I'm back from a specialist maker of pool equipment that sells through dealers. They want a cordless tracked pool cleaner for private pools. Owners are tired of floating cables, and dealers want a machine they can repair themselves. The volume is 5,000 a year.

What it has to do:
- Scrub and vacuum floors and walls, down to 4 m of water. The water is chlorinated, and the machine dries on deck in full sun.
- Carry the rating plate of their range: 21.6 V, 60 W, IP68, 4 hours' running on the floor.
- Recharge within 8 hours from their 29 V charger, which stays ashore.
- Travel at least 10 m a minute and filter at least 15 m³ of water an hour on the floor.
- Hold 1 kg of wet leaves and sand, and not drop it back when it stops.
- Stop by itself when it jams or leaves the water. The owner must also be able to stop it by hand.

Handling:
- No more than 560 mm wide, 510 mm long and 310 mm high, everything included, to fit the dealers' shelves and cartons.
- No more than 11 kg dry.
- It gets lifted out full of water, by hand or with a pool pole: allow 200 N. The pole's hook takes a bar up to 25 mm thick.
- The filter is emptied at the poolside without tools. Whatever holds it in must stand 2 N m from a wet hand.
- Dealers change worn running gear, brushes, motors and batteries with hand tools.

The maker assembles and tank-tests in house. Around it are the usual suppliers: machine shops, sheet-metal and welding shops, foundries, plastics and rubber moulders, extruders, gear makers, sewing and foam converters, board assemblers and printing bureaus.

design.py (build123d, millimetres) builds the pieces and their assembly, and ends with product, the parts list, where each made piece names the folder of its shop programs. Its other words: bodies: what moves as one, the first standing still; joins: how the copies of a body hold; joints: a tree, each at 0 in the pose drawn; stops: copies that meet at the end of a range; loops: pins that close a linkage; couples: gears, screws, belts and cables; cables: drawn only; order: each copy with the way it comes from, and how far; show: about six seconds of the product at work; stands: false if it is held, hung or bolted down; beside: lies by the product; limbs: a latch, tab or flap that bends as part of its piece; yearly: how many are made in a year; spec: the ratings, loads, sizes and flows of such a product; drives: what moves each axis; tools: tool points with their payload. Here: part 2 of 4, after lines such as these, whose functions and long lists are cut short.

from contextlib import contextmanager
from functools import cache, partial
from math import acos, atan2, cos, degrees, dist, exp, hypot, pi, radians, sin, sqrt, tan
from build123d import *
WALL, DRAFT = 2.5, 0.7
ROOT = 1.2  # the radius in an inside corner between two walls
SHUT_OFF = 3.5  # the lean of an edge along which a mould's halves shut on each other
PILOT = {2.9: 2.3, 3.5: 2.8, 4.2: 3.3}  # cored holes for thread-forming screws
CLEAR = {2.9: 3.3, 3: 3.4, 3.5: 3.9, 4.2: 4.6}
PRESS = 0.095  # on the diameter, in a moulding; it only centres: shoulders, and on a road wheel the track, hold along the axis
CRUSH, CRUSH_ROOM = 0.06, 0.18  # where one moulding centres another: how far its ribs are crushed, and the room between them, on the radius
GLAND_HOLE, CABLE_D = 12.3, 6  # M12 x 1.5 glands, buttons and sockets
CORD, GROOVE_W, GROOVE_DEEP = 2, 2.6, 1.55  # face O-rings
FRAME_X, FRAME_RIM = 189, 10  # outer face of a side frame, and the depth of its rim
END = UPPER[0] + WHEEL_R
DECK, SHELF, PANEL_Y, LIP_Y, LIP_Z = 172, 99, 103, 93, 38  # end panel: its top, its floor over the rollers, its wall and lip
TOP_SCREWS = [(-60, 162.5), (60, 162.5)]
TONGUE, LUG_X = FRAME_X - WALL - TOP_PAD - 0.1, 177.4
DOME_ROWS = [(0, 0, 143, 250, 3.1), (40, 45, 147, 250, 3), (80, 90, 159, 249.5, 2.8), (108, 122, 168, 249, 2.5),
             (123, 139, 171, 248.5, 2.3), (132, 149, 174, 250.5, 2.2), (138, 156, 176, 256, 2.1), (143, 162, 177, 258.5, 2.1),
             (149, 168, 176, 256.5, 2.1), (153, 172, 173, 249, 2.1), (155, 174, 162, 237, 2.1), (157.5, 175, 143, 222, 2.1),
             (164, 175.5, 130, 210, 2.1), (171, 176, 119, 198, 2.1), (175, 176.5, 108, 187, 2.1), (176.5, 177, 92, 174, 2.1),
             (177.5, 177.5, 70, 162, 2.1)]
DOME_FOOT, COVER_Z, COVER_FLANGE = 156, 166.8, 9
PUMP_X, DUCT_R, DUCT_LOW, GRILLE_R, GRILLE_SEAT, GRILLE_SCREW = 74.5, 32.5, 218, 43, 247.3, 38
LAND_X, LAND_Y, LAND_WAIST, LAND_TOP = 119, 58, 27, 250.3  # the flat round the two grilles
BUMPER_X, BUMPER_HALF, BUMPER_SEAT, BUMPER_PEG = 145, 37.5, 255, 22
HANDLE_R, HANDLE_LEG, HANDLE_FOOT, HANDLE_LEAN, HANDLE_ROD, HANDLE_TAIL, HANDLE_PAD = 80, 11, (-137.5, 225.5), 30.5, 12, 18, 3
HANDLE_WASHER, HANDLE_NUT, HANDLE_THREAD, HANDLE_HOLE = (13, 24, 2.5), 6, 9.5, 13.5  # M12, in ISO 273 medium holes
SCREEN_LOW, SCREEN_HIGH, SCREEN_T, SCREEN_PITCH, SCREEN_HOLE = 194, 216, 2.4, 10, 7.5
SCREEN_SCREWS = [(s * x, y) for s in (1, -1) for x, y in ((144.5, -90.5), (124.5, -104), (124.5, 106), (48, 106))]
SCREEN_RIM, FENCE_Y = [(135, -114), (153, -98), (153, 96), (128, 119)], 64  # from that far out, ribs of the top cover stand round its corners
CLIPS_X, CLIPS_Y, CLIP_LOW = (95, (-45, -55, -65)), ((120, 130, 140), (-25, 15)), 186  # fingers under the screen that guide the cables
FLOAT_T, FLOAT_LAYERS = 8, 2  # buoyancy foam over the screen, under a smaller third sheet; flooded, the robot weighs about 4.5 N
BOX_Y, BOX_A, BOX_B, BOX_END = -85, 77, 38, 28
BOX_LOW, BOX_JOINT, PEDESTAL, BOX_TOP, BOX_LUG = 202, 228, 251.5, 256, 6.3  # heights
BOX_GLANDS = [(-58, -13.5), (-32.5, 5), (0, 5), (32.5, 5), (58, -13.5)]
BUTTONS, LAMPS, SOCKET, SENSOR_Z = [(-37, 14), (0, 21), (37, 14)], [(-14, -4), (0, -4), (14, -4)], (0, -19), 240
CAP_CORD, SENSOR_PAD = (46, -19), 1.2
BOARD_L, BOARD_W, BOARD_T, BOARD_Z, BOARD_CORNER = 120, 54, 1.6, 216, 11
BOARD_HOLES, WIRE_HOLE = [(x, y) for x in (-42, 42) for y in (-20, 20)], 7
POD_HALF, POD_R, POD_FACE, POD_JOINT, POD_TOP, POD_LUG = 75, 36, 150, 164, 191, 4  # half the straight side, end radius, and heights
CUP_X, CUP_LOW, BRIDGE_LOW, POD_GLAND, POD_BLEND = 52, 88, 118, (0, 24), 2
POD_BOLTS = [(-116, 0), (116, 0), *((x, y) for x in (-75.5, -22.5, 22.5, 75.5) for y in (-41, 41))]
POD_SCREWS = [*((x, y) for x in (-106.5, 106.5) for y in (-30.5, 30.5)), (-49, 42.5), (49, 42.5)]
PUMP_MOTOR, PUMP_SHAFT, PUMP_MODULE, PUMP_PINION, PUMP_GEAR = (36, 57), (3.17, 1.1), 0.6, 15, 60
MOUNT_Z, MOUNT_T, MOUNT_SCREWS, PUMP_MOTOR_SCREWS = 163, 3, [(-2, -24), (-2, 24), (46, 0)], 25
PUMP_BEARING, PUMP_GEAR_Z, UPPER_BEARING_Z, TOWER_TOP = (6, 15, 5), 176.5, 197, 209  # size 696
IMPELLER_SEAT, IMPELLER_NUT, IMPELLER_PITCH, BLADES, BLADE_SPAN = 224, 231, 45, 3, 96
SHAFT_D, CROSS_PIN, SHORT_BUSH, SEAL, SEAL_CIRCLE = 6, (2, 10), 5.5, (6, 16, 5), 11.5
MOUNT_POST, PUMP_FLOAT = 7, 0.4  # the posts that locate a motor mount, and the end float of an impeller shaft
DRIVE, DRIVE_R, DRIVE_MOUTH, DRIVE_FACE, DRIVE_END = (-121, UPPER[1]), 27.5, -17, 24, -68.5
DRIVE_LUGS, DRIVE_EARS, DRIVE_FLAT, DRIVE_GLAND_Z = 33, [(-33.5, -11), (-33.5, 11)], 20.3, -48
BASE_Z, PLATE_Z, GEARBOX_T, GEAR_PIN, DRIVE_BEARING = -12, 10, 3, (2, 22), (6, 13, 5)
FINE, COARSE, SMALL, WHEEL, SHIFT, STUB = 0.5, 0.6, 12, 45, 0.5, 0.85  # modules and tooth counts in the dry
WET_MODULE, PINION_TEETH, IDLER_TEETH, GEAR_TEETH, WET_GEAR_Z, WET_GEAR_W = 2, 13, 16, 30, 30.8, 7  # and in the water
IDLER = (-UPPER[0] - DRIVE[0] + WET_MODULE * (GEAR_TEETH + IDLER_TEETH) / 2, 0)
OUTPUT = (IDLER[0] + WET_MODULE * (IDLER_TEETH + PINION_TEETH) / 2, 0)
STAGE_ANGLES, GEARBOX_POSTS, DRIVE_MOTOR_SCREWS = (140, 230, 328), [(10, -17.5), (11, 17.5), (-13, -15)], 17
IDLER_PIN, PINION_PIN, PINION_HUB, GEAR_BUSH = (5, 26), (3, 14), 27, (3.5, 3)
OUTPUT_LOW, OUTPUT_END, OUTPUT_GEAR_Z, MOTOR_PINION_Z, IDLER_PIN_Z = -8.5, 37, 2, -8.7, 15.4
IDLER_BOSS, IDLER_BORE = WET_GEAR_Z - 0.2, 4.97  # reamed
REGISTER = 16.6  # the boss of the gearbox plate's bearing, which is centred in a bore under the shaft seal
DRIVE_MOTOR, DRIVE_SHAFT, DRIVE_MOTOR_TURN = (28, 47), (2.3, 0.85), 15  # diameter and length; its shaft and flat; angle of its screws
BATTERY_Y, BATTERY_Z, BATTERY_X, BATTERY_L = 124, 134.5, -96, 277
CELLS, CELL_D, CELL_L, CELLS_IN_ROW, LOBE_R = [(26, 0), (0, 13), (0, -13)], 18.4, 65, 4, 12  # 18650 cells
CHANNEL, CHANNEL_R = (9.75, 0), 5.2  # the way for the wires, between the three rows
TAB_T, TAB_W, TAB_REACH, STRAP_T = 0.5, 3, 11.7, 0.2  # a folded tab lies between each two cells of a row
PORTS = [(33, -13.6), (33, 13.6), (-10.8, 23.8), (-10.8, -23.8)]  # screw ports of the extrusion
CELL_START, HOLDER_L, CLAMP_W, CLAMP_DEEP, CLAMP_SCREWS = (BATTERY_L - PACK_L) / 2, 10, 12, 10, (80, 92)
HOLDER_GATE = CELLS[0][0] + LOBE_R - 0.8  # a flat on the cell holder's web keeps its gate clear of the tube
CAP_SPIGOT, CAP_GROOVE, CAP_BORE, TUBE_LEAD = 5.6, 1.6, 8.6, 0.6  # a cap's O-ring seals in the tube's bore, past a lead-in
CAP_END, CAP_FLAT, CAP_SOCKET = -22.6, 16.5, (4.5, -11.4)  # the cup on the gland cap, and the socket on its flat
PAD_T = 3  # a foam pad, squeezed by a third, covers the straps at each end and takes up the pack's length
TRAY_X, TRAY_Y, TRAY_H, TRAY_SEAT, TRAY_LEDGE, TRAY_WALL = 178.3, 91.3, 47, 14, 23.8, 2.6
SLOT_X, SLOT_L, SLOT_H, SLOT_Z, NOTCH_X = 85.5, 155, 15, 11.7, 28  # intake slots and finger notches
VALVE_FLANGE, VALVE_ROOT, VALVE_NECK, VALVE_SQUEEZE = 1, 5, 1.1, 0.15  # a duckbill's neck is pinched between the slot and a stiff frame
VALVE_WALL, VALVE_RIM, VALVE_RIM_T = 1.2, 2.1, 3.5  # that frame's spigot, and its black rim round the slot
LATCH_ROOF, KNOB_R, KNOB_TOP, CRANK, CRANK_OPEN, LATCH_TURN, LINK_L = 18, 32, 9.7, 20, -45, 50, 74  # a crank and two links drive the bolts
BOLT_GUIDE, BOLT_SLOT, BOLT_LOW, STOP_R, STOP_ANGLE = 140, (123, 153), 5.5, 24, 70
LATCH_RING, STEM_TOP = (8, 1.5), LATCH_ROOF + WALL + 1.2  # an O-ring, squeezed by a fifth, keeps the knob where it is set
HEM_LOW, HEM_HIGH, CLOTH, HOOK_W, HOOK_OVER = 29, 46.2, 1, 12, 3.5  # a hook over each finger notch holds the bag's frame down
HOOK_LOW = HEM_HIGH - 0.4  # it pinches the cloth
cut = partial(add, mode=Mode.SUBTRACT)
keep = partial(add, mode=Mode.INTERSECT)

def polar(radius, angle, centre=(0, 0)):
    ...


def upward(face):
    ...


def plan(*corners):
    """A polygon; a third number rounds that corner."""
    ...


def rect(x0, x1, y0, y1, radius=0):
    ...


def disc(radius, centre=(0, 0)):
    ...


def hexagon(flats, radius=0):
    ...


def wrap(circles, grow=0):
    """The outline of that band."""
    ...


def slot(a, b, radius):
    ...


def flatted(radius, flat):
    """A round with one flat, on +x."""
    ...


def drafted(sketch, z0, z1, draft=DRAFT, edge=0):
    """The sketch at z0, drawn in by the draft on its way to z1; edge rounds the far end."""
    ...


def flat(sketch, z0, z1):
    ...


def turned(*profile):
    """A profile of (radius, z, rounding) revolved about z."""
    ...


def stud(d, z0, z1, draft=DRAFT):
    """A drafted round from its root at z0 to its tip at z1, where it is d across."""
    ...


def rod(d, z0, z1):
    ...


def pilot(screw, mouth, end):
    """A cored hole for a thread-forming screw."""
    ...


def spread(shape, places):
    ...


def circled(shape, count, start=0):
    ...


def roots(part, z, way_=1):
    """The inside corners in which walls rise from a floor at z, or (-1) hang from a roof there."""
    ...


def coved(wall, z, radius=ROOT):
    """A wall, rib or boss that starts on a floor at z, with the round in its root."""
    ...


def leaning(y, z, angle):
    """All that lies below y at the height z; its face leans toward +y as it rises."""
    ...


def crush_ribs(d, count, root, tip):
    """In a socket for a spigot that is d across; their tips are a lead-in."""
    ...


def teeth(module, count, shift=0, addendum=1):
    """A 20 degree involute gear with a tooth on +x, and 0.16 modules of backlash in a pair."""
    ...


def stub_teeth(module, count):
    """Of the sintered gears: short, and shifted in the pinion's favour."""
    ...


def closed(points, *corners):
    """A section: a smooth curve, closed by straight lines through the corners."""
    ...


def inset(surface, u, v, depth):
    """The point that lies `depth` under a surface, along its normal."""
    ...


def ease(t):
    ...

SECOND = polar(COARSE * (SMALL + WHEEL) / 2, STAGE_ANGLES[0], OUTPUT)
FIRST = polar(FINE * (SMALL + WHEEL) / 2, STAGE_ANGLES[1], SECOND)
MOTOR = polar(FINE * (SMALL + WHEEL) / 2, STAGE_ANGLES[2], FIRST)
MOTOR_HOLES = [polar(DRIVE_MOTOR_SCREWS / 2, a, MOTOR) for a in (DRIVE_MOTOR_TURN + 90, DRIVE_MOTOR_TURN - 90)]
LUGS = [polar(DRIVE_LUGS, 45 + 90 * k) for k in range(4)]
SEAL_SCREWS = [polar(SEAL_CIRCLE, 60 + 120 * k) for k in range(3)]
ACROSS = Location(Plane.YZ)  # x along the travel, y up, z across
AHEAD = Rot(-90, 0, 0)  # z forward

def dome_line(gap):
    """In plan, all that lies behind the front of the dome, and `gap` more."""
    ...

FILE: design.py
# Top cover and what it carries

def dome_point(u, turn):
    """u counts the rows from the middle; turn runs over the arch from front to rear."""
    rows = [(-DOME_ROWS[1][0], -DOME_ROWS[1][1], *DOME_ROWS[1][2:]), *DOME_ROWS, [2 * b - a for a, b in zip(*DOME_ROWS[-2:])]]
    k = min(int(abs(u)), len(DOME_ROWS) - 2)
    t = abs(u) - k
    crown, feet, length, top, full = (b + t * ((c - a) / 2 + t * (a - 2.5 * b + 2 * c - d / 2 + t * (1.5 * (b - c) + (d - a) / 2)))
                                      for a, b, c, d in zip(*rows[k:k + 4]))
    reach = (abs(cos(turn)) ** full + abs(sin(turn)) ** full) ** (-1 / full)
    y = length * reach * cos(turn)
    return Vector((1 if u > 0 else -1) * (crown + (feet - crown) * ease(abs(y) / length)), y, DOME_FOOT + (top - DOME_FOOT) * reach * sin(turn))


def dome(depth):
    last, sections = len(DOME_ROWS) - 1, []
    for k in range(-2 * last, 2 * last + 1):
        points = [inset(dome_point, k / 2, pi * j / 24, -depth) for j in range(25)]
        if abs(k) == 2 * last:
            points = [Vector(points[12].X, p.Y, p.Z) for p in points]
        sections.append(closed([Vector(p.X, p.Y, DOME_FOOT) if j in (0, 24) else p for j, p in enumerate(points)]))
    return Solid.make_loft(sections)


def oval(grow=0):
    """The control box's outline, of four arcs."""
    end = BOX_A - BOX_END
    side = (end**2 + BOX_B**2 - BOX_END**2) / (2 * (BOX_B - BOX_END))
    x, y = polar(BOX_END + grow, degrees(atan2(side - BOX_B, end)), (end, 0))
    points = [(x, -y), (BOX_A + grow, 0), (x, y), (0, BOX_B + grow), (-x, y), (-BOX_A - grow, 0), (-x, -y), (0, -BOX_B - grow), (x, -y)]
    return upward(Face(Wire([Edge.make_three_point_arc(*points[k:k + 3]) for k in range(0, 8, 2)])))


def box_lugs(angles):
    return [(s * x, y) for s in (1, -1) for x, y in (polar(BOX_END + BOX_LUG, a, (BOX_A - BOX_END, 0)) for a in angles)]


BOX_MOUNTS = box_lugs((-26, 26))
BOX_SCREWS = box_lugs((-68, 0, 68)) + [(x, y) for x in (-22, 22) for y in (-42.8, 42.8)]
BOX = Pos(0, BOX_Y)
HANDLE_FEET = [Pos(s * HANDLE_R, *HANDLE_FOOT) * Rot(90 - HANDLE_LEAN, 0, 0) for s in (1, -1)]
PUMPS = [Pos(PUMP_X, 0), Rot(0, 0, 180) * Pos(PUMP_X, 0)]


@cache
def cover_body(depth):
    """The top cover's outer body, or the room that lies `depth` under it."""
    pad, foot_x, foot_y = -HANDLE_PAD * depth / WALL, LAND_X + 11, LAND_Y + 14
    land = plan(*((s * x, s * y, r) for s in (1, -1) for x, y, r in ((-foot_x, foot_y, 33), (0, LAND_WAIST + 11, 110), (foot_x, foot_y, 33))))
    with BuildPart() as body:
        add([dome(depth), drafted(land, LAND_TOP - 6.3 - depth, LAND_TOP - depth, 60)])
        add(BOX * drafted(oval(15.6 - depth), 175 - depth, PEDESTAL - depth, 1.5, ROOT * bool(depth)))
        for foot in HANDLE_FEET:
            loft([foot * Pos(0, 0, pad) * disc(15 - depth), foot * Pos(0, -14.5, pad - 16) * disc(29.5 - depth)])
        cut(circled(drafted(rect(125, 170, -BUMPER_HALF - 0.7 - depth, BUMPER_HALF + 0.7 + depth), 265, BUMPER_SEAT - depth), 2))
    return body.part


def sensor_window():
    return AHEAD * Pos(0, -SENSOR_Z) * drafted(rect(-12, 12, -7.2, 7.2, 2), BOX_Y - 62, BOX_Y - 47)


def fences():
    """The ribs round the screen's corners."""
    def fence(corner, end):
        way_ = 1 if corner[1] > 0 else -1

        def line(out):
            return [(corner[0] + out, way_ * FENCE_Y), (corner[0] + out, corner[1] + way_ * 0.4 * out), (end[0] + 0.7 * out, end[1] + way_ * 0.7 * out)]

        return drafted(plan(*line(0.2), *line(2.6)[::-1]), 256, SCREEN_HIGH, 0.6)

    right = [fence(*SCREEN_RIM[1::-1]), fence(*SCREEN_RIM[2:])]
    return [*right, *(rib.mirror(Plane.YZ) for rib in right)]


def make_top_cover():
    screen = SCREEN_HIGH + SCREEN_T
    front = dome_line(COVER_FLANGE) & rect(-TONGUE, TONGUE, 0, 200)
    with BuildPart() as cover:
        add(cover_body(0))
        keep(flat(rect(-FRAME_X, FRAME_X, -END, END), COVER_Z + 1, 300))
        add(flat((front + Rot(0, 0, 180) * front).face(), COVER_Z, COVER_Z + WALL))
        cut(cover_body(WALL).cut(*spread(stud(7, 250, screen) - pilot(3.5, screen, 250), SCREEN_SCREWS), *fences()))
        with Locations(*PUMPS):  # grille seats and ducts
            seat, rim = GRILLE_SEAT, GRILLE_SEAT + 3.4
            cut(rod(2 * GRILLE_R + 2, DUCT_LOW, rim))
            add(turned((DUCT_R, seat), (DUCT_R + 0.3, DUCT_LOW), (DUCT_R + 2.3, DUCT_LOW), (DUCT_R + 2.6, seat - 3, ROOT), (GRILLE_R + 2.5, seat - 3),
                       (GRILLE_R + 2.5, rim), (GRILLE_R + 0.35, rim), (GRILLE_R + 0.25, seat)))
            add(Pos(GRILLE_SCREW, 0) * stud(7, seat - 1, seat - 10))
            cut(Pos(GRILLE_SCREW, 0) * pilot(2.9, seat, seat - 10))
        add(spread(BOX * stud(7, PEDESTAL - 1, BOX_JOINT + 3), BOX_MOUNTS))
        add([ACROSS * flat(plan((y - 3.8, COVER_Z + 1), (y - 3.6, z - 3.6, 3.4), (y + 3.6, z - 3.6, 3.4), (y + 3.8, COVER_Z + 1)), s * LUG_X, s * TONGUE)
             for y, z in TOP_SCREWS for s in (1, -1)])
        cut([BOX * flat(oval(1.5), PEDESTAL - WALL - 0.2, PEDESTAL), sensor_window(), *spread(BOX * pilot(3.5, BOX_JOINT + 3, PEDESTAL - 4), BOX_MOUNTS),
             *(foot * rod(HANDLE_HOLE, -HANDLE_PAD, 0) for foot in HANDLE_FEET),
             *(Pos(s * BUMPER_X, y) * rod(4.1, BUMPER_SEAT - WALL - 0.2, BUMPER_SEAT) for s in (1, -1) for y in (-BUMPER_PEG, BUMPER_PEG)),
             *(ACROSS * Pos(y, z) * pilot(3.5, s * TONGUE, s * LUG_X) for y, z in TOP_SCREWS for s in (1, -1))])
    return cover.part


def make_grille():
    with BuildPart() as grille:
        add(turned((DUCT_R - 2, -3), (DUCT_R - 0.2, -3), (DUCT_R - 0.15, 0), (GRILLE_R, 0), (GRILLE_R, 2.8), (DUCT_R + 1, 4), (DUCT_R - 2.1, 4)))
        with BuildSketch(Plane.XY.offset(1)):
            with GridLocations(0, 5.4, 1, 11):
                Rectangle(2 * DUCT_R, 1.8)
            Rectangle(2, 2 * DUCT_R)
            Circle(DUCT_R - 1, mode=Mode.INTERSECT)
        extrude(amount=3)
        with Locations((GRILLE_SCREW, 0, 4)):
            CounterBoreHole(CLEAR[2.9] / 2, 3.1, 2.2)
    return grille.part


def make_bumper():
    with BuildPart() as bumper:
        add(drafted(rect(-6, 6, -BUMPER_HALF, BUMPER_HALF, 3), 0, 5, 6, 2))
        with GridLocations(0, 7.4, 1, 10):
            add(drafted(rect(-4.6, 4.6, -2.3, 2.3, 1), 3, 7, 8))
        with Locations((0, -BUMPER_PEG), (0, BUMPER_PEG)):  # barbed pegs
            add(turned((0, 0), (2, 0), (2, -WALL - 0.05), (2.5, -WALL - 0.15), (1.4, -WALL - 2.6), (0, -WALL - 2.6)))
    return bumper.part


def handle_arch(radius, start):
    with BuildPart() as arch:
        with BuildLine(Plane.XZ):
            left = Line((-HANDLE_R, start), (-HANDLE_R, HANDLE_LEG))
            bow = TangentArc(left @ 1, (HANDLE_R, HANDLE_LEG), tangent=(0, 1))
            Line(bow @ 1, (HANDLE_R, start))
        with BuildSketch(Plane.XY.offset(start)), Locations((-HANDLE_R, 0)):
            Circle(radius)
        sweep()
    return arch.part


def make_handle():
    """A stainless core, M12 at both ends"""
    return handle_arch(HANDLE_ROD / 2, -HANDLE_TAIL)


def make_grip():
    """A plain foam tube, drawn as it lies on the core between the nuts"""
    with BuildPart() as grip:
        add(handle_arch(10, HANDLE_WASHER[2] + HANDLE_NUT + 0.2))
        cut(make_handle())
    return grip.part


def make_float():
    with BuildPart() as sheet:
        with BuildSketch():
            add(plan((-146, -80, 6), (-94, -80, 5), (-70, -36, 20), (70, -36, 20), (94, -80, 5), (146, -80, 6), (146, 94, 12), (-146, 94, 12)))
            add(BOX * oval(13), mode=Mode.SUBTRACT)
            with Locations(*PUMPS):
                Circle(DUCT_R + 1.5, mode=Mode.SUBTRACT)  # stretched over the ducts
        extrude(amount=FLOAT_T)
    return sheet.part


def make_upper_float():
    """Cut smaller, to lie under the arch of the dome, and holed for the bosses of the grilles' screws"""
    with BuildPart() as upper:
        add(make_float())
        keep(flat(rect(-142, 142, -56, 56, 20), 0, FLOAT_T))
        cut([turn * Pos(GRILLE_SCREW, 0) * rod(9, 0, FLOAT_T) for turn in PUMPS])
    return upper.part


def pod_outline(radius):
    return slot((-POD_HALF, 0), (POD_HALF, 0), radius)


def screen_dish(lift):
    inward = lift * tan(radians(22.5))
    return drafted(rect(inward - 148, 148 - inward, inward - 86, 86 - inward), SCREEN_HIGH + lift, SCREEN_LOW + lift, 45)


def make_screen():
    notch_x, notch_y = 89, -65
    fingers = [*(Pos(s * CLIPS_X[0], y) * rect(-4, 4, -1.2, 1.2) for s in (1, -1) for y in CLIPS_X[1]),
               *(Pos(s * x, y) * rect(-1.2, 1.2, -4, 4) for s in (1, -1) for x in CLIPS_Y[0] for y in CLIPS_Y[1])]

    def is_open(x, y):
        x = abs(x)
        clear = dist((x, y), (min(x, POD_HALF), 0)) > POD_R + 7.5 and (x > notch_x + 5 or y > notch_y + 5) and x + y < 236 and x - y < 240
        return clear and all(max(abs(x - a), abs(y - b)) > 7.5 for a, b in SCREEN_SCREWS + POD_SCREWS)

    with BuildPart() as screen:
        add([flat(plan(*SCREEN_RIM, *((-x, y) for x, y in SCREEN_RIM[::-1])), SCREEN_HIGH, SCREEN_HIGH + SCREEN_T), screen_dish(0)])
        add([drafted(finger, SCREEN_HIGH - 6, CLIP_LOW) for finger in fingers])
        cut(screen_dish(SCREEN_T))
        add([drafted(pod_outline(POD_R + 3.8), SCREEN_LOW + 1, POD_JOINT + 9), *spread(stud(8.6, SCREEN_LOW + 1, POD_JOINT + POD_LUG), POD_SCREWS)])
        cut([drafted(pod_outline(POD_R + 1.6), POD_JOINT + POD_LUG, SCREEN_LOW + SCREEN_T + 0.1),
             flat(rect(-notch_x, notch_x, -130, notch_y, 4), SCREEN_LOW, 220),
             *spread(pilot(3.5, POD_JOINT + POD_LUG, POD_JOINT + 17.5), POD_SCREWS), *spread(stud(4.4, SCREEN_LOW + SCREEN_T, POD_JOINT + 19.5), POD_SCREWS),
             *spread(rod(CLEAR[3.5], SCREEN_HIGH, 220), SCREEN_SCREWS)])
        grid = [((i + 0.5) * SCREEN_PITCH, j * SCREEN_PITCH) for i in range(-14, 14) for j in range(-10, 12)]
        cut(spread(flat(rect(-SCREEN_HOLE / 2, SCREEN_HOLE / 2, -SCREEN_HOLE / 2, SCREEN_HOLE / 2), SCREEN_LOW, 220), [p for p in grid if is_open(*p)]))
    return screen.part


# Control box

def gland_collars(places, face, root):
    """The low ring round each gland's flange, on a face that looks down; at a wall it swells up to the root."""
    with Locations(*places):
        add(stud(26.8, root, face - 0.8))
        cut(stud(24.2, face - 3, face))


def make_control_box():
    flange = BOX_JOINT - 4
    with BuildPart() as box:
        add([drafted(oval(0.3), BOX_JOINT, BOX_LOW, edge=1.5), drafted(oval(5), flange, BOX_JOINT),
             *spread(stud(7.2, flange, BOX_JOINT), BOX_SCREWS + BOX_MOUNTS)])
        gland_collars(BOX_GLANDS, BOX_LOW, flange)
        cut([drafted(oval(0.3 - WALL), BOX_JOINT, BOX_LOW + WALL, edge=ROOT),
             flat(oval(0.9 + GROOVE_W / 2) - oval(0.9 - GROOVE_W / 2), BOX_JOINT - GROOVE_DEEP, BOX_JOINT)])
        add(spread(stud(6, BOX_LOW + 1, BOARD_Z), BOARD_HOLES))
        cut([*spread(rod(GLAND_HOLE, BOX_LOW, BOX_LOW + WALL), BOX_GLANDS), *spread(pilot(2.9, BOARD_Z, BOX_LOW + WALL + 1.5), BOARD_HOLES),
             *spread(rod(CLEAR[2.9], flange, BOX_JOINT), BOX_SCREWS), *spread(rod(CLEAR[3.5], flange, BOX_JOINT), BOX_MOUNTS)])
    return box.part


SENSOR = Pos(0, -BOX_B - SENSOR_PAD, BOX_JOINT) * Rot(90 - DRAFT, 0, 0) * Pos(0, SENSOR_Z - BOX_JOINT)


def make_control_panel():
    flange = BOX_JOINT + 3
    with BuildPart() as panel:
        add([drafted(oval(1), BOX_JOINT, BOX_TOP, edge=2), flat(oval(5), BOX_JOINT, flange), *spread(rod(7.2, BOX_JOINT, flange), BOX_SCREWS + BOX_MOUNTS)])
        add(spread(stud(6, flange, flange + 7), BOX_SCREWS))
        add(drafted(rect(-9.5, 9.5, -BOX_B - SENSOR_PAD, -BOX_B), BOX_JOINT, SENSOR_Z + 9))  # a flat face for the sensor's washer
        cut(drafted(oval(1 - WALL), BOX_JOINT, BOX_TOP - WALL, edge=ROOT))
        add([*spread(stud(7.5, BOX_TOP - 1, BOX_TOP - 6), LAMPS), Pos(*CAP_CORD) * stud(6, BOX_TOP - 1, BOX_TOP - 7)])
        cut([*spread(rod(GLAND_HOLE, BOX_TOP - WALL, BOX_TOP), [*BUTTONS, SOCKET]), *spread(rod(4, BOX_TOP - 6, BOX_TOP), LAMPS),
             Pos(*CAP_CORD) * rod(2.1, BOX_TOP - 5, BOX_TOP),  # blind; the cap's cord is glued in
             AHEAD * Pos(0, -SENSOR_Z) * rod(GLAND_HOLE, -BOX_B - 2, 4 - BOX_B),
             *spread(pilot(2.9, BOX_JOINT, flange + 7), BOX_SCREWS), *spread(rod(CLEAR[3.5], BOX_JOINT, flange), BOX_MOUNTS)])
    return panel.part


def make_panel_bumper():
    with BuildPart() as bumper:
        add(drafted(oval(12.5), 0, 6, 8, 3))
        line = oval(7.5).outer_wire()
        with Locations(*[Location(line @ (k / 40), (0, 0, degrees(atan2((line % (k / 40)).Y, (line % (k / 40)).X)))) for k in range(40)]):
            add(drafted(rect(-2.6, 2.6, -4.6, 4.6), 1.5, 8.5, 5, 1))
        cut(drafted(oval(0.7), 0, 9))
    return bumper.part


def make_light_pipe():
    with BuildPart() as pipe:
        add(turned((0, BOARD_Z + 5 - BOX_TOP), (1.7, BOARD_Z + 5 - BOX_TOP), (1.98, -6), (1.98, 0), (2.8, 0), (2.8, 0.8), (1.5, 1.3), (0, 1.3)))
    return pipe.part


def make_charge_cap():
    with BuildPart() as cap:
        add(drafted(rect(-12, 12, -10.5, 10.5, 7), 0, 16, 2, 2))
        add(drafted(slot((0, 0), (15, 0), 4.5), 0, 2))  # eye for its cord
        cut([rod(17.5, 0, 11), Pos(16, 0) * rod(2.4, 0, 2)])  # stretched over the socket, which it seals
    return cap.part


def make_board():
    with BuildPart() as board:
        with BuildSketch() as outline:
            Rectangle(BOARD_L, BOARD_W)
            chamfer(outline.vertices(), BOARD_CORNER)
            with Locations(*BOARD_HOLES):
                Circle(1.6, mode=Mode.SUBTRACT)
            with Locations(*BOX_GLANDS):
                Circle(WIRE_HOLE / 2, mode=Mode.SUBTRACT)
        extrude(amount=BOARD_T)
    return board.part


# Pump pod

MOUNTS = [Pos(CUP_X, 0), Rot(0, 0, 180) * Pos(CUP_X, 0)]
PUMP_CENTRES = PUMP_X - CUP_X


def pod_lugs(places, radius):
    """Lugs that run in to the pod's wall."""
    def foot(x, y):
        spine = min(max(x, -POD_HALF), POD_HALF)
        return polar(POD_R + 1, degrees(atan2(y, x - spine)), (spine, 0))

    return [slot(p, foot(*p), radius) for p in places]


def make_pump_housing():
    outside, width = PUMP_BEARING[1:]
    floor = TOWER_TOP - SEAL[2]
    with BuildPart() as housing:
        add([drafted(pod_outline(POD_R), POD_JOINT, POD_TOP, edge=3), flat(pod_outline(POD_R + 3), POD_JOINT, POD_JOINT + 3)])
        fillet(roots(housing.part, POD_JOINT + 3), 1)
        add([drafted(lug, POD_JOINT, POD_JOINT + POD_LUG) for lug in pod_lugs(POD_BOLTS + POD_SCREWS, 4.4)])
        with Locations(*PUMPS):  # towers for the upper bearings and the seals
            add([stud(21, POD_TOP - 1, TOWER_TOP), *spread(stud(6, POD_TOP - 1, TOWER_TOP), SEAL_SCREWS)])
        cut(drafted(pod_outline(POD_R - WALL - 0.2), POD_JOINT, POD_TOP - WALL, edge=ROOT))
        with Locations(*PUMPS):
            cut(turned((0, POD_TOP - WALL), (outside / 2 + 0.6, POD_TOP - WALL), (outside / 2, UPPER_BEARING_Z),
                       (outside / 2 - PRESS / 2, UPPER_BEARING_Z + width), (5.8, UPPER_BEARING_Z + width), (5.85, floor),
                       (SEAL[1] / 2 - 0.05, floor), (SEAL[1] / 2, TOWER_TOP - 0.4), (SEAL[1] / 2 + 0.3, TOWER_TOP), (0, TOWER_TOP)))
            cut(spread(pilot(2.9, TOWER_TOP, POD_TOP + 1), SEAL_SCREWS))
        with Locations(*MOUNTS), Locations(*MOUNT_SCREWS):
            add(coved(stud(MOUNT_POST, POD_TOP - WALL, MOUNT_Z + MOUNT_T), POD_TOP - WALL))
            cut(pilot(3.5, MOUNT_Z + MOUNT_T, POD_TOP - WALL))
        cut([*spread(rod(CLEAR[3], POD_JOINT, POD_JOINT + POD_LUG), POD_BOLTS), *spread(rod(CLEAR[3.5], POD_JOINT, POD_JOINT + POD_LUG), POD_SCREWS)])
    return housing.part


def pod_cups(wall):
    cup = turned((0, POD_FACE + 1 + wall), (29 - wall, POD_FACE + 1 + wall), (27 - wall, CUP_LOW + wall, 4 - wall), (0, CUP_LOW + wall))
    bridge = drafted(rect(-CUP_X, CUP_X, wall - 11.8, 11.8 - wall), POD_FACE + 1 + wall, BRIDGE_LOW + wall, 2, 4 - wall)
    return [*(m * cup for m in MOUNTS), bridge]


def make_pump_cover():
    lug = POD_JOINT - 6
    with BuildPart() as cover:
        add([drafted(pod_outline(POD_R + 0.2), POD_JOINT, POD_FACE, edge=1), drafted(pod_outline(POD_R + 3), POD_JOINT, POD_JOINT - 4), *pod_cups(0)])
        fillet(cover.faces().filter_by_position(Axis.Z, POD_FACE - 0.01, POD_FACE + 0.01).filter_by(Plane.XY)[0].inner_wires().edges(), POD_BLEND)
        gland_collars([POD_GLAND], POD_FACE, POD_JOINT - 4)
        add([drafted(s, POD_JOINT, lug) for s in (*pod_lugs(POD_BOLTS, 4.8), *pod_lugs(POD_SCREWS, 5.3))])
        cut([drafted(pod_outline(POD_R - WALL - 0.2), POD_JOINT, POD_FACE + WALL, edge=ROOT), *pod_cups(WALL)])
        cut(flat(pod_outline(POD_R + GROOVE_W / 2) - pod_outline(POD_R - GROOVE_W / 2), POD_JOINT - GROOVE_DEEP, POD_JOINT))
        with Locations(*POD_BOLTS):
            cut([flat(hexagon(5.7), lug, lug + 2.4), rod(CLEAR[3], lug, POD_JOINT)])
        with Locations(*POD_SCREWS):
            cut([rod(7.4, lug, lug + 3), rod(CLEAR[3.5], lug, POD_JOINT)])
        cut(Pos(*POD_GLAND) * rod(GLAND_HOLE, POD_FACE, POD_FACE + WALL))
    return cover.part

def make_motor_mount():
    outside, width = PUMP_BEARING[1] - PRESS / 2, PUMP_BEARING[2]
    with BuildPart() as mount:
        extrude(wrap([(*MOUNT_SCREWS[0], 5), (*MOUNT_SCREWS[2], 5), (*MOUNT_SCREWS[1], 5), (-3, 0, 11)]), MOUNT_T)
        with Locations(*MOUNT_SCREWS):  # collars that take the housing's posts, and so bring the two bearings in line
            post, top = MOUNT_POST / 2 + CRUSH_ROOM, MOUNT_T + 2.4
            add([turned((post, MOUNT_T), (4.95, MOUNT_T), (4.9, top), (post + 0.4, top), (post + 0.03, top - 0.4)), *crush_ribs(MOUNT_POST, 3, MOUNT_T, top - 0.4)])
        with Locations((PUMP_CENTRES, 0)):
            add(stud(outside + 5, MOUNT_T, MOUNT_T + width))
            cut(turned((0, 0), (5.8, 0), (5.8, MOUNT_T), (outside / 2, MOUNT_T), (outside / 2, MOUNT_T + width - 0.4), (outside / 2 + 0.4, MOUNT_T + width),
                       (0, MOUNT_T + width)))
        cut([rod(13.1, 0, MOUNT_T), *spread(rod(CLEAR[3], 0, MOUNT_T), [(0, s * PUMP_MOTOR_SCREWS / 2) for s in (1, -1)]),
             *spread(rod(CLEAR[3.5], 0, MOUNT_T), MOUNT_SCREWS)])  # 555 motor face
    return mount.part


def pin_way(pin):
    return rect(-pin[1] / 2 - 0.15, pin[1] / 2 + 0.15, -pin[0] / 2 - 0.05, pin[0] / 2 + 0.05, 0.3)


def pin_slot(pin=CROSS_PIN):
    """The slot in which a shaft's cross pin drives a gear."""
    return flat(pin_way(pin), 0, pin[0] + 0.1)


def motor_bore(shaft, flat_at):
    """The flat drives a pinion, and retaining compound keeps it on."""
    return flatted(shaft / 2 + 0.02, flat_at + 0.02)


def make_pump_gear():
    with BuildPart() as gear:
        extrude(teeth(PUMP_MODULE, PUMP_GEAR), 6)
        cut(turned((6.8, 3), (15.2, 3), (15.3, 6), (6.7, 6)))
        cut([rod(SHAFT_D + 0.05, 0, 6), pin_slot()])
    return gear.part


def make_pump_pinion():
    with BuildPart() as pinion:
        extrude(teeth(PUMP_MODULE, PUMP_PINION), 7)
        extrude(motor_bore(*PUMP_SHAFT), 7, mode=Mode.SUBTRACT)
    return pinion.part


def bush(length):
    lean = length * tan(radians(DRAFT))
    with BuildPart() as spacer:
        add(turned((SHAFT_D / 2 + 0.05 + lean, 0), (4.25 + lean, 0), (4.25, length), (SHAFT_D / 2 + 0.05, length)))
    return spacer.part


def make_short_bush():
    return bush(SHORT_BUSH)


def make_long_bush():
    return bush(UPPER_BEARING_Z - PUMP_GEAR_Z - 6 - PUMP_FLOAT)


IMPELLER_SHAFT_Z = MOUNT_Z + MOUNT_T
IMPELLER_FLAT, IMPELLER_BORE, IMPELLER_THREAD = 2.1, 5, 7.5
IMPELLER_STEPS = [z - IMPELLER_SHAFT_Z for z in (IMPELLER_SEAT, IMPELLER_NUT - 0.3, IMPELLER_NUT - 0.3 + IMPELLER_THREAD)]
IMPELLER_PIN = PUMP_GEAR_Z + CROSS_PIN[0] / 2 + 0.05


def cross_hole(z, d):
    return Pos(0, 0, z) * Rot(0, 90, 0) * rod(d, -SHAFT_D, SHAFT_D)


def make_impeller_shaft():
    r, (seat, nut, tip) = SHAFT_D / 2, IMPELLER_STEPS
    with BuildPart() as shaft:
        add(turned((0, 0), (r - 0.4, 0), (r, 0.4), (r, seat - 0.2), (r - 0.2, seat), (IMPELLER_BORE / 2, seat), (IMPELLER_BORE / 2, nut), (2, nut),
                   (2, tip - 0.5), (1.5, tip), (0, tip)))  # M4
        cut([flat(rect(IMPELLER_FLAT, r, -r, r), seat + 0.3, nut), cross_hole(IMPELLER_PIN - IMPELLER_SHAFT_Z, CROSS_PIN[0])])
    return shaft.part


def blade(inner, outer, above, below, span=BLADE_SPAN):
    """A helical vane whose faces lie `above` and `below` its pitch surface; below is None down to the floor."""
    def section(angle):
        z = 4 + IMPELLER_PITCH * angle / 360
        return Rot(0, 0, angle) * (Plane.XZ * rect(inner, outer, -40 if below is None else z - below, z + above).outer_wire())

    return Solid.make_loft([section(span * (k / 8 - 0.5)) for k in range(9)])


def under_vane(inner, outer, span=BLADE_SPAN):
    """All that lies under a vane's pitch surface; its two ends lean outward."""
    high, low = (Rot(0, 0, s * span / 2) * leaning(0, 4 + s * IMPELLER_PITCH * span / 720, -s * SHUT_OFF) for s in (1, -1))
    return (blade(inner, outer, 0, None, span + 20) & high) - low


def make_impeller():
    floor = IMPELLER_NUT - IMPELLER_SEAT
    with BuildPart() as impeller:
        add(turned((6.1, -6), (8.3, -6), (8.05, 16), (6.3, 16), (6.2, floor), (0, floor), (0, 0), (4.2, 0), (4.3, floor - 3), (5.95, floor - 3)))
        add(circled(blade(7.5, DUCT_R - 1, 1.2, 1.2), BLADES))
        add(circled(under_vane(7, 10) & turned((7.7, -6), (8.4, -6), (8.65, 14), (7.7, 14)), BLADES))  # under each vane the draft runs the other way
        cut([flat(flatted(IMPELLER_BORE / 2 + 0.03, IMPELLER_FLAT + 0.03), 0, floor), rod(IMPELLER_BORE + 0.06, 0, 0.5)])
    return impeller.part


def make_seal_cover():
    with BuildPart() as cover:
        with BuildSketch():
            Circle(SEAL_CIRCLE + 3.6)
            Circle(SHAFT_D / 2 + 1, mode=Mode.SUBTRACT)
            with Locations(*SEAL_SCREWS):
                Circle(CLEAR[2.9] / 2, mode=Mode.SUBTRACT)
        extrude(amount=WALL)
    return cover.part


# Drive unit

BASE_R, MOUTH_R, DRIVE_RING = 24.8, 29.4, (49.5, 2.5)
RING_LEAD, RING_LEAD_ANGLE, RING_ROOM = 1.7, 20, 3.1  # the housing's mouth leads the O-ring in


def make_drive_housing():
    ledge, floor, seat, low = BASE_Z + GEARBOX_T, DRIVE_FACE - SEAL[2], DRIVE_MOUTH + RING_LEAD + RING_ROOM, PLATE_Z + GEARBOX_T + 0.3
    mouth, collar = BASE_R + 2 + RING_LEAD * tan(radians(RING_LEAD_ANGLE)), DRIVE_MOUTH + 5.4
    with BuildPart() as housing:
        add(turned((mouth, DRIVE_MOUTH, 0.2), (MOUTH_R, DRIVE_MOUTH), (MOUTH_R - 0.1, collar), (DRIVE_R + 0.15, collar + 1.5), (DRIVE_R - 0.3, DRIVE_FACE, 1),
                   (0, DRIVE_FACE), (0, DRIVE_FACE - WALL), (24.1, DRIVE_FACE - WALL, ROOT), (24.45, ledge), (BASE_R + 0.1, ledge), (BASE_R + 0.2, seat),
                   (BASE_R + 1.95, seat, 0.3), (BASE_R + 2, DRIVE_MOUTH + RING_LEAD, 1)))
        outside = turned((0, DRIVE_MOUTH), (mouth + 0.3, DRIVE_MOUTH), (BASE_R + 2.1, seat), (BASE_R + 2.1, 0), (0, 0))
        add([drafted(slot(polar(DRIVE_R, 45 + 90 * k), LUGS[k], 3.3), DRIVE_MOUTH, DRIVE_MOUTH + 9) - outside for k in range(4)])
        add([drafted(slot((-DRIVE_R + 2, y * 0.8), (x, y), 5), DRIVE_MOUTH, -FRAME_RIM) - outside for x, y in DRIVE_EARS])
        add(drafted(rect(-1.6, 1.6, 22.9, 26), DRIVE_FACE - 1, BASE_Z))  # key for the gearbox
        with Locations(OUTPUT):
            add([stud(21, DRIVE_FACE - 1, low), *spread(stud(6, DRIVE_FACE - 1, floor - 4.2), SEAL_SCREWS)])
            bore = REGISTER / 2 + CRUSH_ROOM
            cut([turned((0, low), (bore + 0.4, low), (bore + 0.04, low + 0.4), (bore, floor - 2), (4, floor - 2), (4, floor),
                        (SEAL[1] / 2 - 0.05, floor), (SEAL[1] / 2, DRIVE_FACE - 0.4), (SEAL[1] / 2 + 0.3, DRIVE_FACE), (0, DRIVE_FACE)),
                 *spread(pilot(2.9, DRIVE_FACE, floor - 2.6), SEAL_SCREWS)])
            add(crush_ribs(REGISTER, 6, floor - 2, low + 0.4))
        with Locations(IDLER):  # the pin is gripped over three diameters, in a boss that is tied to the wall
            add([stud(11, DRIVE_FACE, IDLER_BOSS), drafted(wrap([(0, 0, 5), (-4.5, 0, 2)]), DRIVE_FACE - 1, low)])
            cut(rod(IDLER_BORE, IDLER_PIN_Z, IDLER_BOSS))
        cut([*spread(pilot(2.9, DRIVE_MOUTH, DRIVE_MOUTH + 9), LUGS), *spread(stud(7.2, DRIVE_MOUTH, -FRAME_RIM - 3), DRIVE_EARS),
             *spread(rod(CLEAR[3.5], DRIVE_MOUTH, -FRAME_RIM), DRIVE_EARS)])
    return housing.part


DRIVE_GLAND = Pos(0, DRIVE_FLAT, DRIVE_MOUTH) * Rot(-90 - DRAFT, 0, 0) * Pos(0, DRIVE_MOUTH - DRIVE_GLAND_Z)


def make_drive_cover():
    def cup(wall):
        return Rot(0, 0, 90) * flatted(BASE_R + 0.4 - wall, DRIVE_FLAT - wall)

    bore = BASE_R + 0.4 - WALL
    with BuildPart() as cover:
        add([rod(2 * MOUTH_R, DRIVE_MOUTH - WALL, DRIVE_MOUTH),
             *(flat(slot(polar(DRIVE_R, 45 + 90 * k), LUGS[k], 3.3), DRIVE_MOUTH - WALL, DRIVE_MOUTH) for k in range(4))])
        add(turned((bore, DRIVE_MOUTH - 1), (BASE_R + 2, DRIVE_MOUTH - 1), (BASE_R + 2, DRIVE_MOUTH), (BASE_R, DRIVE_MOUTH, ROOT),
                   (BASE_R - 0.05, BASE_Z - 0.8), (BASE_R - 0.4, BASE_Z), (bore + 0.1, BASE_Z), (bore, DRIVE_MOUTH)))
        add(drafted(cup(0), DRIVE_MOUTH, DRIVE_END, edge=3))
        fillet(roots(cover.part, DRIVE_MOUTH - WALL, -1), ROOT)
        cut([drafted(cup(WALL), DRIVE_MOUTH, DRIVE_END + WALL, edge=ROOT), AHEAD * Pos(0, -DRIVE_GLAND_Z) * rod(GLAND_HOLE, DRIVE_FLAT - 4, DRIVE_FLAT + 1),
             *spread(rod(CLEAR[2.9], DRIVE_MOUTH - WALL, DRIVE_MOUTH), LUGS)])
    return cover.part


GEAR_PIN_Z = BASE_Z + 1.2  # the pins are shut in between blind seats of base and plate
FIRST_Z, SECOND_Z = (-8.4, -3.8, 1.2), (-3.2, 1, 9)  # underside, step and top of the two compound gears


def make_gearbox_base():
    outside, width = DRIVE_BEARING[1] - PRESS / 2, DRIVE_BEARING[2]
    top, seat = BASE_Z + GEARBOX_T, OUTPUT_LOW
    with BuildPart() as base:
        with BuildSketch(Plane.XY.offset(BASE_Z)):
            Circle(BASE_R)
            add(rect(-1.35, 1.35, 23.15, 26), mode=Mode.SUBTRACT)
        extrude(amount=GEARBOX_T)
        add([*spread(stud(5.8, top, PLATE_Z), GEARBOX_POSTS), Pos(*OUTPUT) * stud(outside + 3.6, top, seat + width),
             Pos(*FIRST) * rod(4.8, top, FIRST_Z[0] - 0.15), Pos(*SECOND) * stud(4.7, top, SECOND_Z[0] - 0.15)])
        cut([Pos(*OUTPUT) * turned((0, BASE_Z), (5, BASE_Z), (5, seat), (outside / 2, seat), (outside / 2, seat + width - 0.3),
                                   (outside / 2 + 0.3, seat + width), (0, seat + width)),
             *spread(rod(GEAR_PIN[0] + 0.05, GEAR_PIN_Z, PLATE_Z), [FIRST, SECOND]), *spread(pilot(2.9, PLATE_Z, top + 1), GEARBOX_POSTS)])
        cut([Pos(*MOTOR) * turned((0, BASE_Z), (5.05, BASE_Z), (5.05, BASE_Z + 1.6), (4, BASE_Z + 1.6), (4, top), (0, top)),  # 395 motor face
             *spread(turned((0, BASE_Z), (1.7, BASE_Z), (1.7, top - 1.7), (3.4, top), (0, top)), MOTOR_HOLES)])
    return base.part


def make_gearbox_plate():
    outside, width = DRIVE_BEARING[1] - PRESS / 2, DRIVE_BEARING[2]
    top = PLATE_Z + GEARBOX_T
    with BuildPart() as plate:
        add(rod(45.6, PLATE_Z, top) + spread(rod(6.4, PLATE_Z, top), GEARBOX_POSTS))
        add([Pos(*OUTPUT) * drafted(disc(REGISTER / 2), top, PLATE_Z + width + 1.6, edge=0.5), Pos(*FIRST) * stud(5.5, PLATE_Z, FIRST_Z[2] + 0.15),
             Pos(*SECOND) * rod(5.5, SECOND_Z[2] + 0.15, PLATE_Z)])
        cut([Pos(*OUTPUT) * turned((0, PLATE_Z), (outside / 2 + 0.3, PLATE_Z), (outside / 2, PLATE_Z + 0.3), (outside / 2, PLATE_Z + width),
                                   (5, PLATE_Z + width), (5, top + 5), (0, top + 5)),
             *spread(rod(GEAR_PIN[0] + 0.05, 0, GEAR_PIN_Z + GEAR_PIN[1] + 0.1), [FIRST, SECOND]), *spread(rod(CLEAR[2.9], PLATE_Z, top), GEARBOX_POSTS)])
    return plate.part


def compound_gear(module, levels):
    low, step, high = (z - levels[0] for z in levels)
    with BuildPart() as gear:
        add([flat(stub_teeth(FINE, WHEEL), low, step), flat(stub_teeth(module, SMALL), step, high)])
        cut(rod(GEAR_BUSH[0], low, high))
    return gear.part


def make_first_gear():
    return compound_gear(FINE, FIRST_Z)


def make_second_gear():
    return compound_gear(COARSE, SECOND_Z)


def make_motor_pinion():
    with BuildPart() as pinion:
        extrude(stub_teeth(FINE, SMALL), 4.8)
        extrude(motor_bore(*DRIVE_SHAFT), 4.8, mode=Mode.SUBTRACT)
    return pinion.part


def make_output_gear():
    high = PLATE_Z - OUTPUT_GEAR_Z - 0.1
    with BuildPart() as gear:
        extrude(stub_teeth(COARSE, WHEEL), high - 1)
        add(stud(9.2, high - 1, high, 10))
        cut([rod(SHAFT_D + 0.05, 0, high), pin_slot()])
    return gear.part


OUTPUT_PINS = [(z + pin[0] / 2 + 0.05 - OUTPUT_LOW, pin[0]) for z, pin in ((OUTPUT_GEAR_Z, CROSS_PIN), (PINION_HUB, PINION_PIN))]
OUTPUT_TAP, OUTPUT_DRILL, PINION_SEAT = 4.8, 6.8, OUTPUT_END + 0.2


def make_output_shaft():
    r, tip = SHAFT_D / 2, OUTPUT_END - OUTPUT_LOW
    with BuildPart() as shaft:
        add(turned((0, 0), (r - 0.4, 0), (r, 0.4), (r, tip - 0.4), (r - 0.4, tip), (1.5, tip), (1.5, tip - OUTPUT_TAP), (1.25, tip - OUTPUT_TAP),
                   (1.25, tip - OUTPUT_DRILL + 0.75), (0, tip - OUTPUT_DRILL)))  # M3
        cut([cross_hole(*hole) for hole in OUTPUT_PINS])
    return shaft.part


def make_drive_pinion():
    low, high, seat = WET_GEAR_Z - PINION_HUB, WET_GEAR_Z + WET_GEAR_W - PINION_HUB, PINION_SEAT - PINION_HUB
    with BuildPart() as pinion:
        add([flat(teeth(WET_MODULE, PINION_TEETH), low, high), stud(11, low, 0), drafted(slot((-3.8, 0), (3.8, 0), 4.5), low, 0)])
        cut(turned((0, high), (8.3, high), (8.2, low + 2), (5.6, low + 2), (5.5, seat), (0, seat)))
        cut([stud(SHAFT_D + 0.05, seat, 0, 0.55), pin_slot(PINION_PIN)])
    return pinion.part


def make_idler():
    with BuildPart() as idler:
        extrude(teeth(WET_MODULE, IDLER_TEETH), WET_GEAR_W)
        cut([turned((5.2, 3), (10.8, 3), (10.9, WET_GEAR_W), (5.1, WET_GEAR_W)), rod(IDLER_PIN[0] + 0.2, 0, WET_GEAR_W)])
    return idler.part


# Batteries

def lobes(radius):
    return wrap([(x, y, radius) for x, y in CELLS])


def tube_hull(grow):
    """The band round the tube's lobes, ribs and screw ports."""
    rib, port = LOBE_R + 3.4, 3.3
    return wrap([(*CELLS[0], rib), (*PORTS[1], port), (*CELLS[1], rib), (*PORTS[2], port), (*CELLS[1], rib), (*CELLS[2], rib), (*PORTS[3], port),
                 (*CELLS[2], rib), (*PORTS[0], port)], grow)


def battery_section():
    with BuildSketch() as section:
        add(lobes(LOBE_R + 2.2))
        with Locations(*PORTS):
            Circle(3.3)
        ribs = [polar(LOBE_R + 2.3, a, CELLS[0]) for a in (-32, -16, 0, 16, 32)]
        ribs += [polar(LOBE_R + 2.3, s * a, c) for s, c in ((1, CELLS[1]), (-1, CELLS[2])) for a in (68, 84, 100)]
        with Locations(*ribs, *[(-LOBE_R - 2.1, y) for y in range(-12, 13, 4)]):
            Circle(1)
        add(lobes(LOBE_R), mode=Mode.SUBTRACT)
        with Locations(*PORTS):
            Circle(PILOT[2.9] / 2, mode=Mode.SUBTRACT)
    return section.sketch


def make_battery_tube():
    with BuildPart() as tube:
        extrude(battery_section(), BATTERY_L)
        cut([drafted(lobes(LOBE_R + TUBE_LEAD), end, end + way * 2 * TUBE_LEAD, 45) for end, way in ((0, 1), (BATTERY_L, -1))])
    return tube.part


def cap_body():
    """The plate seats hard on the tube's end; the spigot carries the O-ring and presses the pad on the pack."""
    add([flat(tube_hull(1), -WALL, 0), drafted(lobes(LOBE_R - 0.1), 0, CAP_SPIGOT, 0, 0.5)])
    cut([flat(lobes(LOBE_R) - lobes(LOBE_R - GROOVE_DEEP), CAP_GROOVE, CAP_GROOVE + GROOVE_W), drafted(lobes(CAP_BORE + 0.1), CAP_SPIGOT, 0),
         *spread(rod(CLEAR[2.9], -WALL, 0), PORTS)])


def make_battery_cap():
    with BuildPart() as cap:
        cap_body()
    return cap.part


PACK_SOCKET = Pos(CAP_SOCKET[0], CAP_FLAT, 0) * Rot(-90 - DRAFT, 0, 0) * Pos(0, -CAP_SOCKET[1]) * Rot(0, 0, 180)


def make_gland_cap():
    """Its cup keeps the socket and the bends of the pack's leads away from the cells."""
    def cup(wall):
        return upward((lobes(CAP_BORE + WALL - wall) & rect(-50, 50, -50, CAP_FLAT - wall)).face())

    with BuildPart() as cap:
        cap_body()
        add(drafted(cup(0), 0, CAP_END, edge=1))
        cut([drafted(cup(WALL), 0, CAP_END + WALL), Pos(CAP_SOCKET[0], 0, CAP_SOCKET[1]) * AHEAD * rod(GLAND_HOLE, CAP_FLAT - 4, CAP_FLAT + 1)])
    return cap.part


def make_cell_pad():
    with BuildPart() as pad:
        with BuildSketch():
            add(lobes(LOBE_R - 0.4))
            with Locations(CHANNEL):
                Circle(3, mode=Mode.SUBTRACT)
        extrude(amount=PAD_T)
    return pad.part


GUARD_X, GUARD_W = 1, 20
TAB_TURNS = [degrees(atan2(CHANNEL[1] - y, CHANNEL[0] - x)) for x, y in CELLS]


def make_cell_holder():
    """Each sleeve is slit toward the channel, so that a welded row slides in with its tabs."""
    with BuildPart() as holder:
        add(flat((lobes(LOBE_R - 0.2) & rect(-50, HOLDER_GATE, -50, 50)).face(), -1, 1))
        with Locations(*CELLS):
            add(turned((0, -HOLDER_L / 2), (10.7, -HOLDER_L / 2), (10.8, 0), (10.7, HOLDER_L / 2), (0, HOLDER_L / 2)))
            cut([rod(CELL_D + 0.2, -HOLDER_L / 2, HOLDER_L / 2), *(stud(CELL_D + 0.6, s * HOLDER_L / 2, s * 2.5, 3) for s in (1, -1))])
        slit = rect(0, TAB_REACH + 1, -TAB_W / 2 - 0.6, TAB_W / 2 + 0.6)
        cut([flat(rect(GUARD_X - GUARD_W / 2 - 0.1, CHANNEL[0], -0.9, 0.9), -1, 1), Pos(*CHANNEL) * rod(2 * CHANNEL_R, -1, 1),
             *(Pos(*cell) * Rot(0, 0, turn) * drafted(slit, s * HOLDER_L / 2, 0) for cell, turn in zip(CELLS, TAB_TURNS) for s in (1, -1))])
    return holder.part


CLAMP_FOOT = PANEL_Y - WALL - BATTERY_Y


def clamp_holes():
    return [Pos(0, z - BATTERY_Z) * Rot(0, 90, 0) * stud(CLEAR[3.5], CLAMP_FOOT - CLAMP_DEEP, CLAMP_FOOT) for z in CLAMP_SCREWS]


def make_battery_mount():
    """A ring round the tube, on a leg of I section with a sleeve for each screw."""
    low, knee, back = CLAMP_SCREWS[0] - BATTERY_Z - 5, SHELF + WALL + 1.2 - BATTERY_Z, CLAMP_FOOT - CLAMP_DEEP
    leg = plan((back, low), (CLAMP_FOOT, low), (CLAMP_FOOT, knee), (-4, knee), (-4, knee + 3), (-12, -20), (-12, 6), (-16.5, 6), (back, knee + 3))
    x0, x1, (lower, upper) = back + WALL, CLAMP_FOOT - WALL, (z - BATTERY_Z for z in CLAMP_SCREWS)
    bays = [rect(x0, x1, lower + 4, upper - 4), plan((x0, upper + 4), (x1, upper + 4), (x1, knee + 3), (-18, knee + 3), (-18, -2.8), (x0, knee + 2.4))]
    with BuildPart() as mount:
        for s in (1, -1):
            add([drafted(tube_hull(2.3), 0, s * CLAMP_W / 2), drafted(leg, 0, s * CLAMP_W / 2)])
            cut([drafted(bay, s * CLAMP_W / 2, s * WALL / 2) for bay in bays])
        cut([*(drafted(tube_hull(0.15), s * CLAMP_W / 2, 0) for s in (1, -1)), *clamp_holes()])
    return mount.part


# Tray, latch and bag

def latch_well(wall):
    """The well under the tray in which the latch works, and the finger notches; with a wall, as they stand on the tray's floor."""
    wedge = plan((0, 0), (125 + wall, 0), (125 + wall, -8 - wall), (16, -33 - wall))
    channel = drafted(rect(-190, 190, -9.8 - wall, 9.8 + wall), -wall, LATCH_ROOF + wall, SHUT_OFF)
    shapes, dish = [disc(KNOB_R + 3.5 + wall), *circled(wedge, 2)], stud(102 + 2 * wall, -wall, 9 + wall, 20)
    notch = rect(NOTCH_X - 11 - wall, NOTCH_X + 11 + wall, -TRAY_Y - 5, -TRAY_Y + 13 + wall)
    well = channel + [drafted(s, -wall, LATCH_ROOF + wall, 1.5) for s in shapes] + dish.fillet(ROOT + wall, dish.edges().sort_by(Axis.Z)[-1:])
    well = well.fillet(2 if wall else ROOT, well.faces().sort_by(Axis.Z)[-1].edges())
    wells = [well.fillet(ROOT, roots(well, 9 + wall)) if wall else well, *circled(drafted(notch, -wall, 9 + wall, 8), 2)]
    return [coved(w.split(Plane.XY.offset(wall), Keep.TOP), wall) for w in wells] if wall else wells


INTAKES = [Rot(0, 0, a) * Pos(-SLOT_X, -TRAY_Y, SLOT_Z) * AHEAD for a in (0, 180)]


def intake_slot():
    return drafted(rect(-SLOT_L / 2, SLOT_L / 2, -SLOT_H / 2, SLOT_H / 2, 2), 0, 3.2)


def hook_way(grow=0, top=HOOK_LOW):
    """The shaft under a hook, through which it is moulded."""
    def section(z):
        back = grow + 0.2 + (HOOK_LOW - z) * tan(radians(DRAFT))
        more = grow + 0.05 + (HOOK_LOW - max(z, HEM_LOW)) * tan(radians(SHUT_OFF)) + max(HEM_LOW - z, 0) * tan(radians(DRAFT))
        return Pos(NOTCH_X, TRAY_WALL - TRAY_Y, z) * rect(-HOOK_W / 2 - more, HOOK_W / 2 + more, -back, HOOK_OVER + more)

    return loft([section(z) for z in sorted({8, HEM_LOW, top})], ruled=True, mode=Mode.PRIVATE)


def tray_side():
    """What stands on a long side: the ledge that seats on the end panel's lip, its gussets and guides, and the hook."""
    wall, edge, under = TRAY_Y - 1, PANEL_Y - 0.5, TRAY_LEDGE - 2.3
    low, high = ((TRAY_Y - z * tan(radians(DRAFT)), z) for z in (under, TRAY_LEDGE))
    below, above = ((TRAY_Y - z * tan(radians(DRAFT)), z) for z in (under - 2, TRAY_LEDGE + 2))
    ledge = ACROSS * flat(plan((wall, below[1]), below, (*low, ROOT), (edge, under + 0.2), (edge, TRAY_LEDGE), (*high, ROOT), above, (wall, above[1])),
                          0.6 - TRAY_X, TRAY_X - 0.6)
    slope = ACROSS * flat(plan((wall, 1), (TRAY_Y, 1), (edge - 0.5, TRAY_LEDGE - 2), (edge - 0.5, TRAY_LEDGE), (wall, TRAY_LEDGE)), -2, 2)
    gusset = AHEAD * drafted(rect(-1.2, 1.2, 1 - TRAY_LEDGE, -1), wall, edge - 0.5) & slope
    guide = coved(drafted(rect(-5, 5, wall, LIP_Y - 0.6), TRAY_LEDGE, TRAY_LEDGE + 4), TRAY_LEDGE, 0.5)
    tip, low, top = TRAY_Y - TRAY_WALL - HOOK_OVER, HOOK_LOW, TRAY_H + 3
    ramp = ACROSS * flat(plan((tip, low), (TRAY_Y, low), (TRAY_Y, top), (tip + 3.4, top), (tip, low + 1)), -2 * NOTCH_X, 0)
    hook = drafted(rect(-NOTCH_X - HOOK_W / 2, -NOTCH_X + HOOK_W / 2, tip, TRAY_Y - 0.7), low, top) & ramp
    return [ledge, *(c for s in (gusset, guide) for c in spread(s, [(-172, 0), (0, 0), (172, 0)]))], hook


def make_tray():
    inner, (ledge, hook) = (TRAY_X - TRAY_WALL, TRAY_Y - TRAY_WALL), tray_side()
    with BuildPart() as tray:
        add([drafted(rect(-TRAY_X, TRAY_X, -TRAY_Y, TRAY_Y), 0, TRAY_H), flat(rect(3 - FRAME_X, FRAME_X - 3, -TRAY_Y + 0.1, TRAY_Y - 0.1), 0, 2.3)])
        fillet(roots(tray.part, 2.3), 1)
        add([c for s in ledge for c in circled(s, 2)])
        rests = [drafted(rect(x - 0.9, x + 0.9, s * (inner[1] - 4), s * TRAY_Y), 0, HEM_LOW) for s in (1, -1) for x in (-170, 0, 170)]
        hollow = drafted(rect(-inner[0], inner[0], -inner[1], inner[1], 3), TRAY_H + 0.01, WALL, edge=ROOT)
        cut(hollow.cut(*latch_well(WALL), *rests, *circled(hook_way(1.8, HEM_LOW), 2)))
        cut([*latch_well(0), *circled(hook_way(), 2)])
        rails = [coved(drafted(rect(112, TRAY_X - 1, y - 1.1, y + 1.1), LATCH_ROOF, BOLT_LOW + 4.2), LATCH_ROOF, WALL / 4) for y in (-6, 6)]
        stop = [drafted(slot((STOP_R, -3), (STOP_R, 3), 2.2), LATCH_ROOF + 0.5, KNOB_TOP + 0.4), Pos(STOP_R, 0) * stud(4, KNOB_TOP + 1, KNOB_TOP - 3)]
        add([stud(13, LATCH_ROOF + 0.5, KNOB_TOP), *(c for s in stop for c in circled(s, 2, STOP_ANGLE)),
             *(c for s in (hook, *rails, Pos(BOLT_GUIDE, 0) * stud(6.8, LATCH_ROOF + 0.5, BOLT_LOW - 0.2)) for c in circled(s, 2))])
        cut([stud(8.15, KNOB_TOP, LATCH_ROOF + WALL), *circled(Pos(BOLT_GUIDE, 0) * pilot(3.5, BOLT_LOW - 0.2, LATCH_ROOF), 2),
             *(intake * intake_slot() for intake in INTAKES)])
    return tray.part


def valve_mouth(z, grow):
    return Pos(0, 0, z) * rect(-SLOT_L / 2 - grow, SLOT_L / 2 + grow, -SLOT_H / 2 - grow, SLOT_H / 2 + grow, max(2 + grow, 0.5))


def make_duckbill():
    """It buttons into the intake slot, and its lips point inward and up."""
    def lips(grow):
        return Pos(0, -7, 33) * rect(-SLOT_L / 2 + 2 - grow, SLOT_L / 2 - 2 + grow, -2 - grow, 2 + grow, 1.8 + grow)

    with BuildPart() as valve:
        add([flat(valve_mouth(0, 1.2), -VALVE_FLANGE, 0.1), flat(valve_mouth(0, 0), 0, VALVE_ROOT),
             loft([valve_mouth(3.4, 0.8), valve_mouth(VALVE_ROOT, 0)], mode=Mode.PRIVATE)])
        loft([valve_mouth(VALVE_ROOT, 0), lips(0)], ruled=True)
        loft([valve_mouth(VALVE_ROOT, -1.5), lips(-1.5)], ruled=True, mode=Mode.SUBTRACT)
        cut(drafted(valve_mouth(0, -VALVE_NECK), -VALVE_FLANGE, VALVE_ROOT))
    return valve.part


def make_valve_frame():
    """Pressed into the duckbill's neck, it keeps flange and barb spread round the slot's edge."""
    spigot, face, tip = VALVE_SQUEEZE - VALVE_NECK, -VALVE_FLANGE - VALVE_RIM_T, VALVE_ROOT - 0.2
    with BuildPart() as frame:
        add([drafted(valve_mouth(0, VALVE_RIM), -VALVE_FLANGE, face), drafted(valve_mouth(0, spigot), -VALVE_FLANGE, tip)])
        chamfer(frame.faces().sort_by(Axis.Z)[-1].edges(), 0.4)
        cut(drafted(valve_mouth(0, spigot - VALVE_WALL), face, tip))
        fillet(frame.faces().sort_by(Axis.Z)[0].inner_wires()[0].edges(), 2)
    return frame.part


def make_latch_knob():
    under, lobes = KNOB_TOP - WALL, 12
    with BuildPart() as knob:
        add(stud(2 * KNOB_R, KNOB_TOP, 0.5))
        cut(circled(Pos(KNOB_R + 5.2, 0) * stud(14, 0.5, KNOB_TOP), lobes, 180 / lobes))
        cut(stud(2 * KNOB_R - 8, 0.5, under) - drafted(rect(-1.6, 1.6, -KNOB_R, KNOB_R), under, 0))
        fillet(roots(knob.part, under, -1), ROOT)
        add([stud(7.9, KNOB_TOP, STEM_TOP), *circled(Pos(CRANK, 0) * stud(4, KNOB_TOP, LATCH_ROOF - 0.5), 2, CRANK_OPEN)])
        with BuildSketch(Plane.XY.offset(under)):  # the tray's two pegs stop it five degrees past dead centre
            for peg in (STOP_ANGLE, STOP_ANGLE + 180):
                SlotArc(Edge.make_circle(STOP_R, Plane.XY, peg - LATCH_TURN, peg), 4.2)
        extrude(amount=WALL, mode=Mode.SUBTRACT)
        cut(pilot(3.5, STEM_TOP, KNOB_TOP))
    return knob.part


def make_latch_link():
    high = LATCH_ROOF - KNOB_TOP - 0.4
    with BuildPart() as link:
        extrude(slot((0, 0), (LINK_L, 0), 5.5), 3)
        with Locations((0, 0), (LINK_L, 0)):
            add(stud(9, 3, high))
            cut(stud(4.2, 0, high))
    return link.part
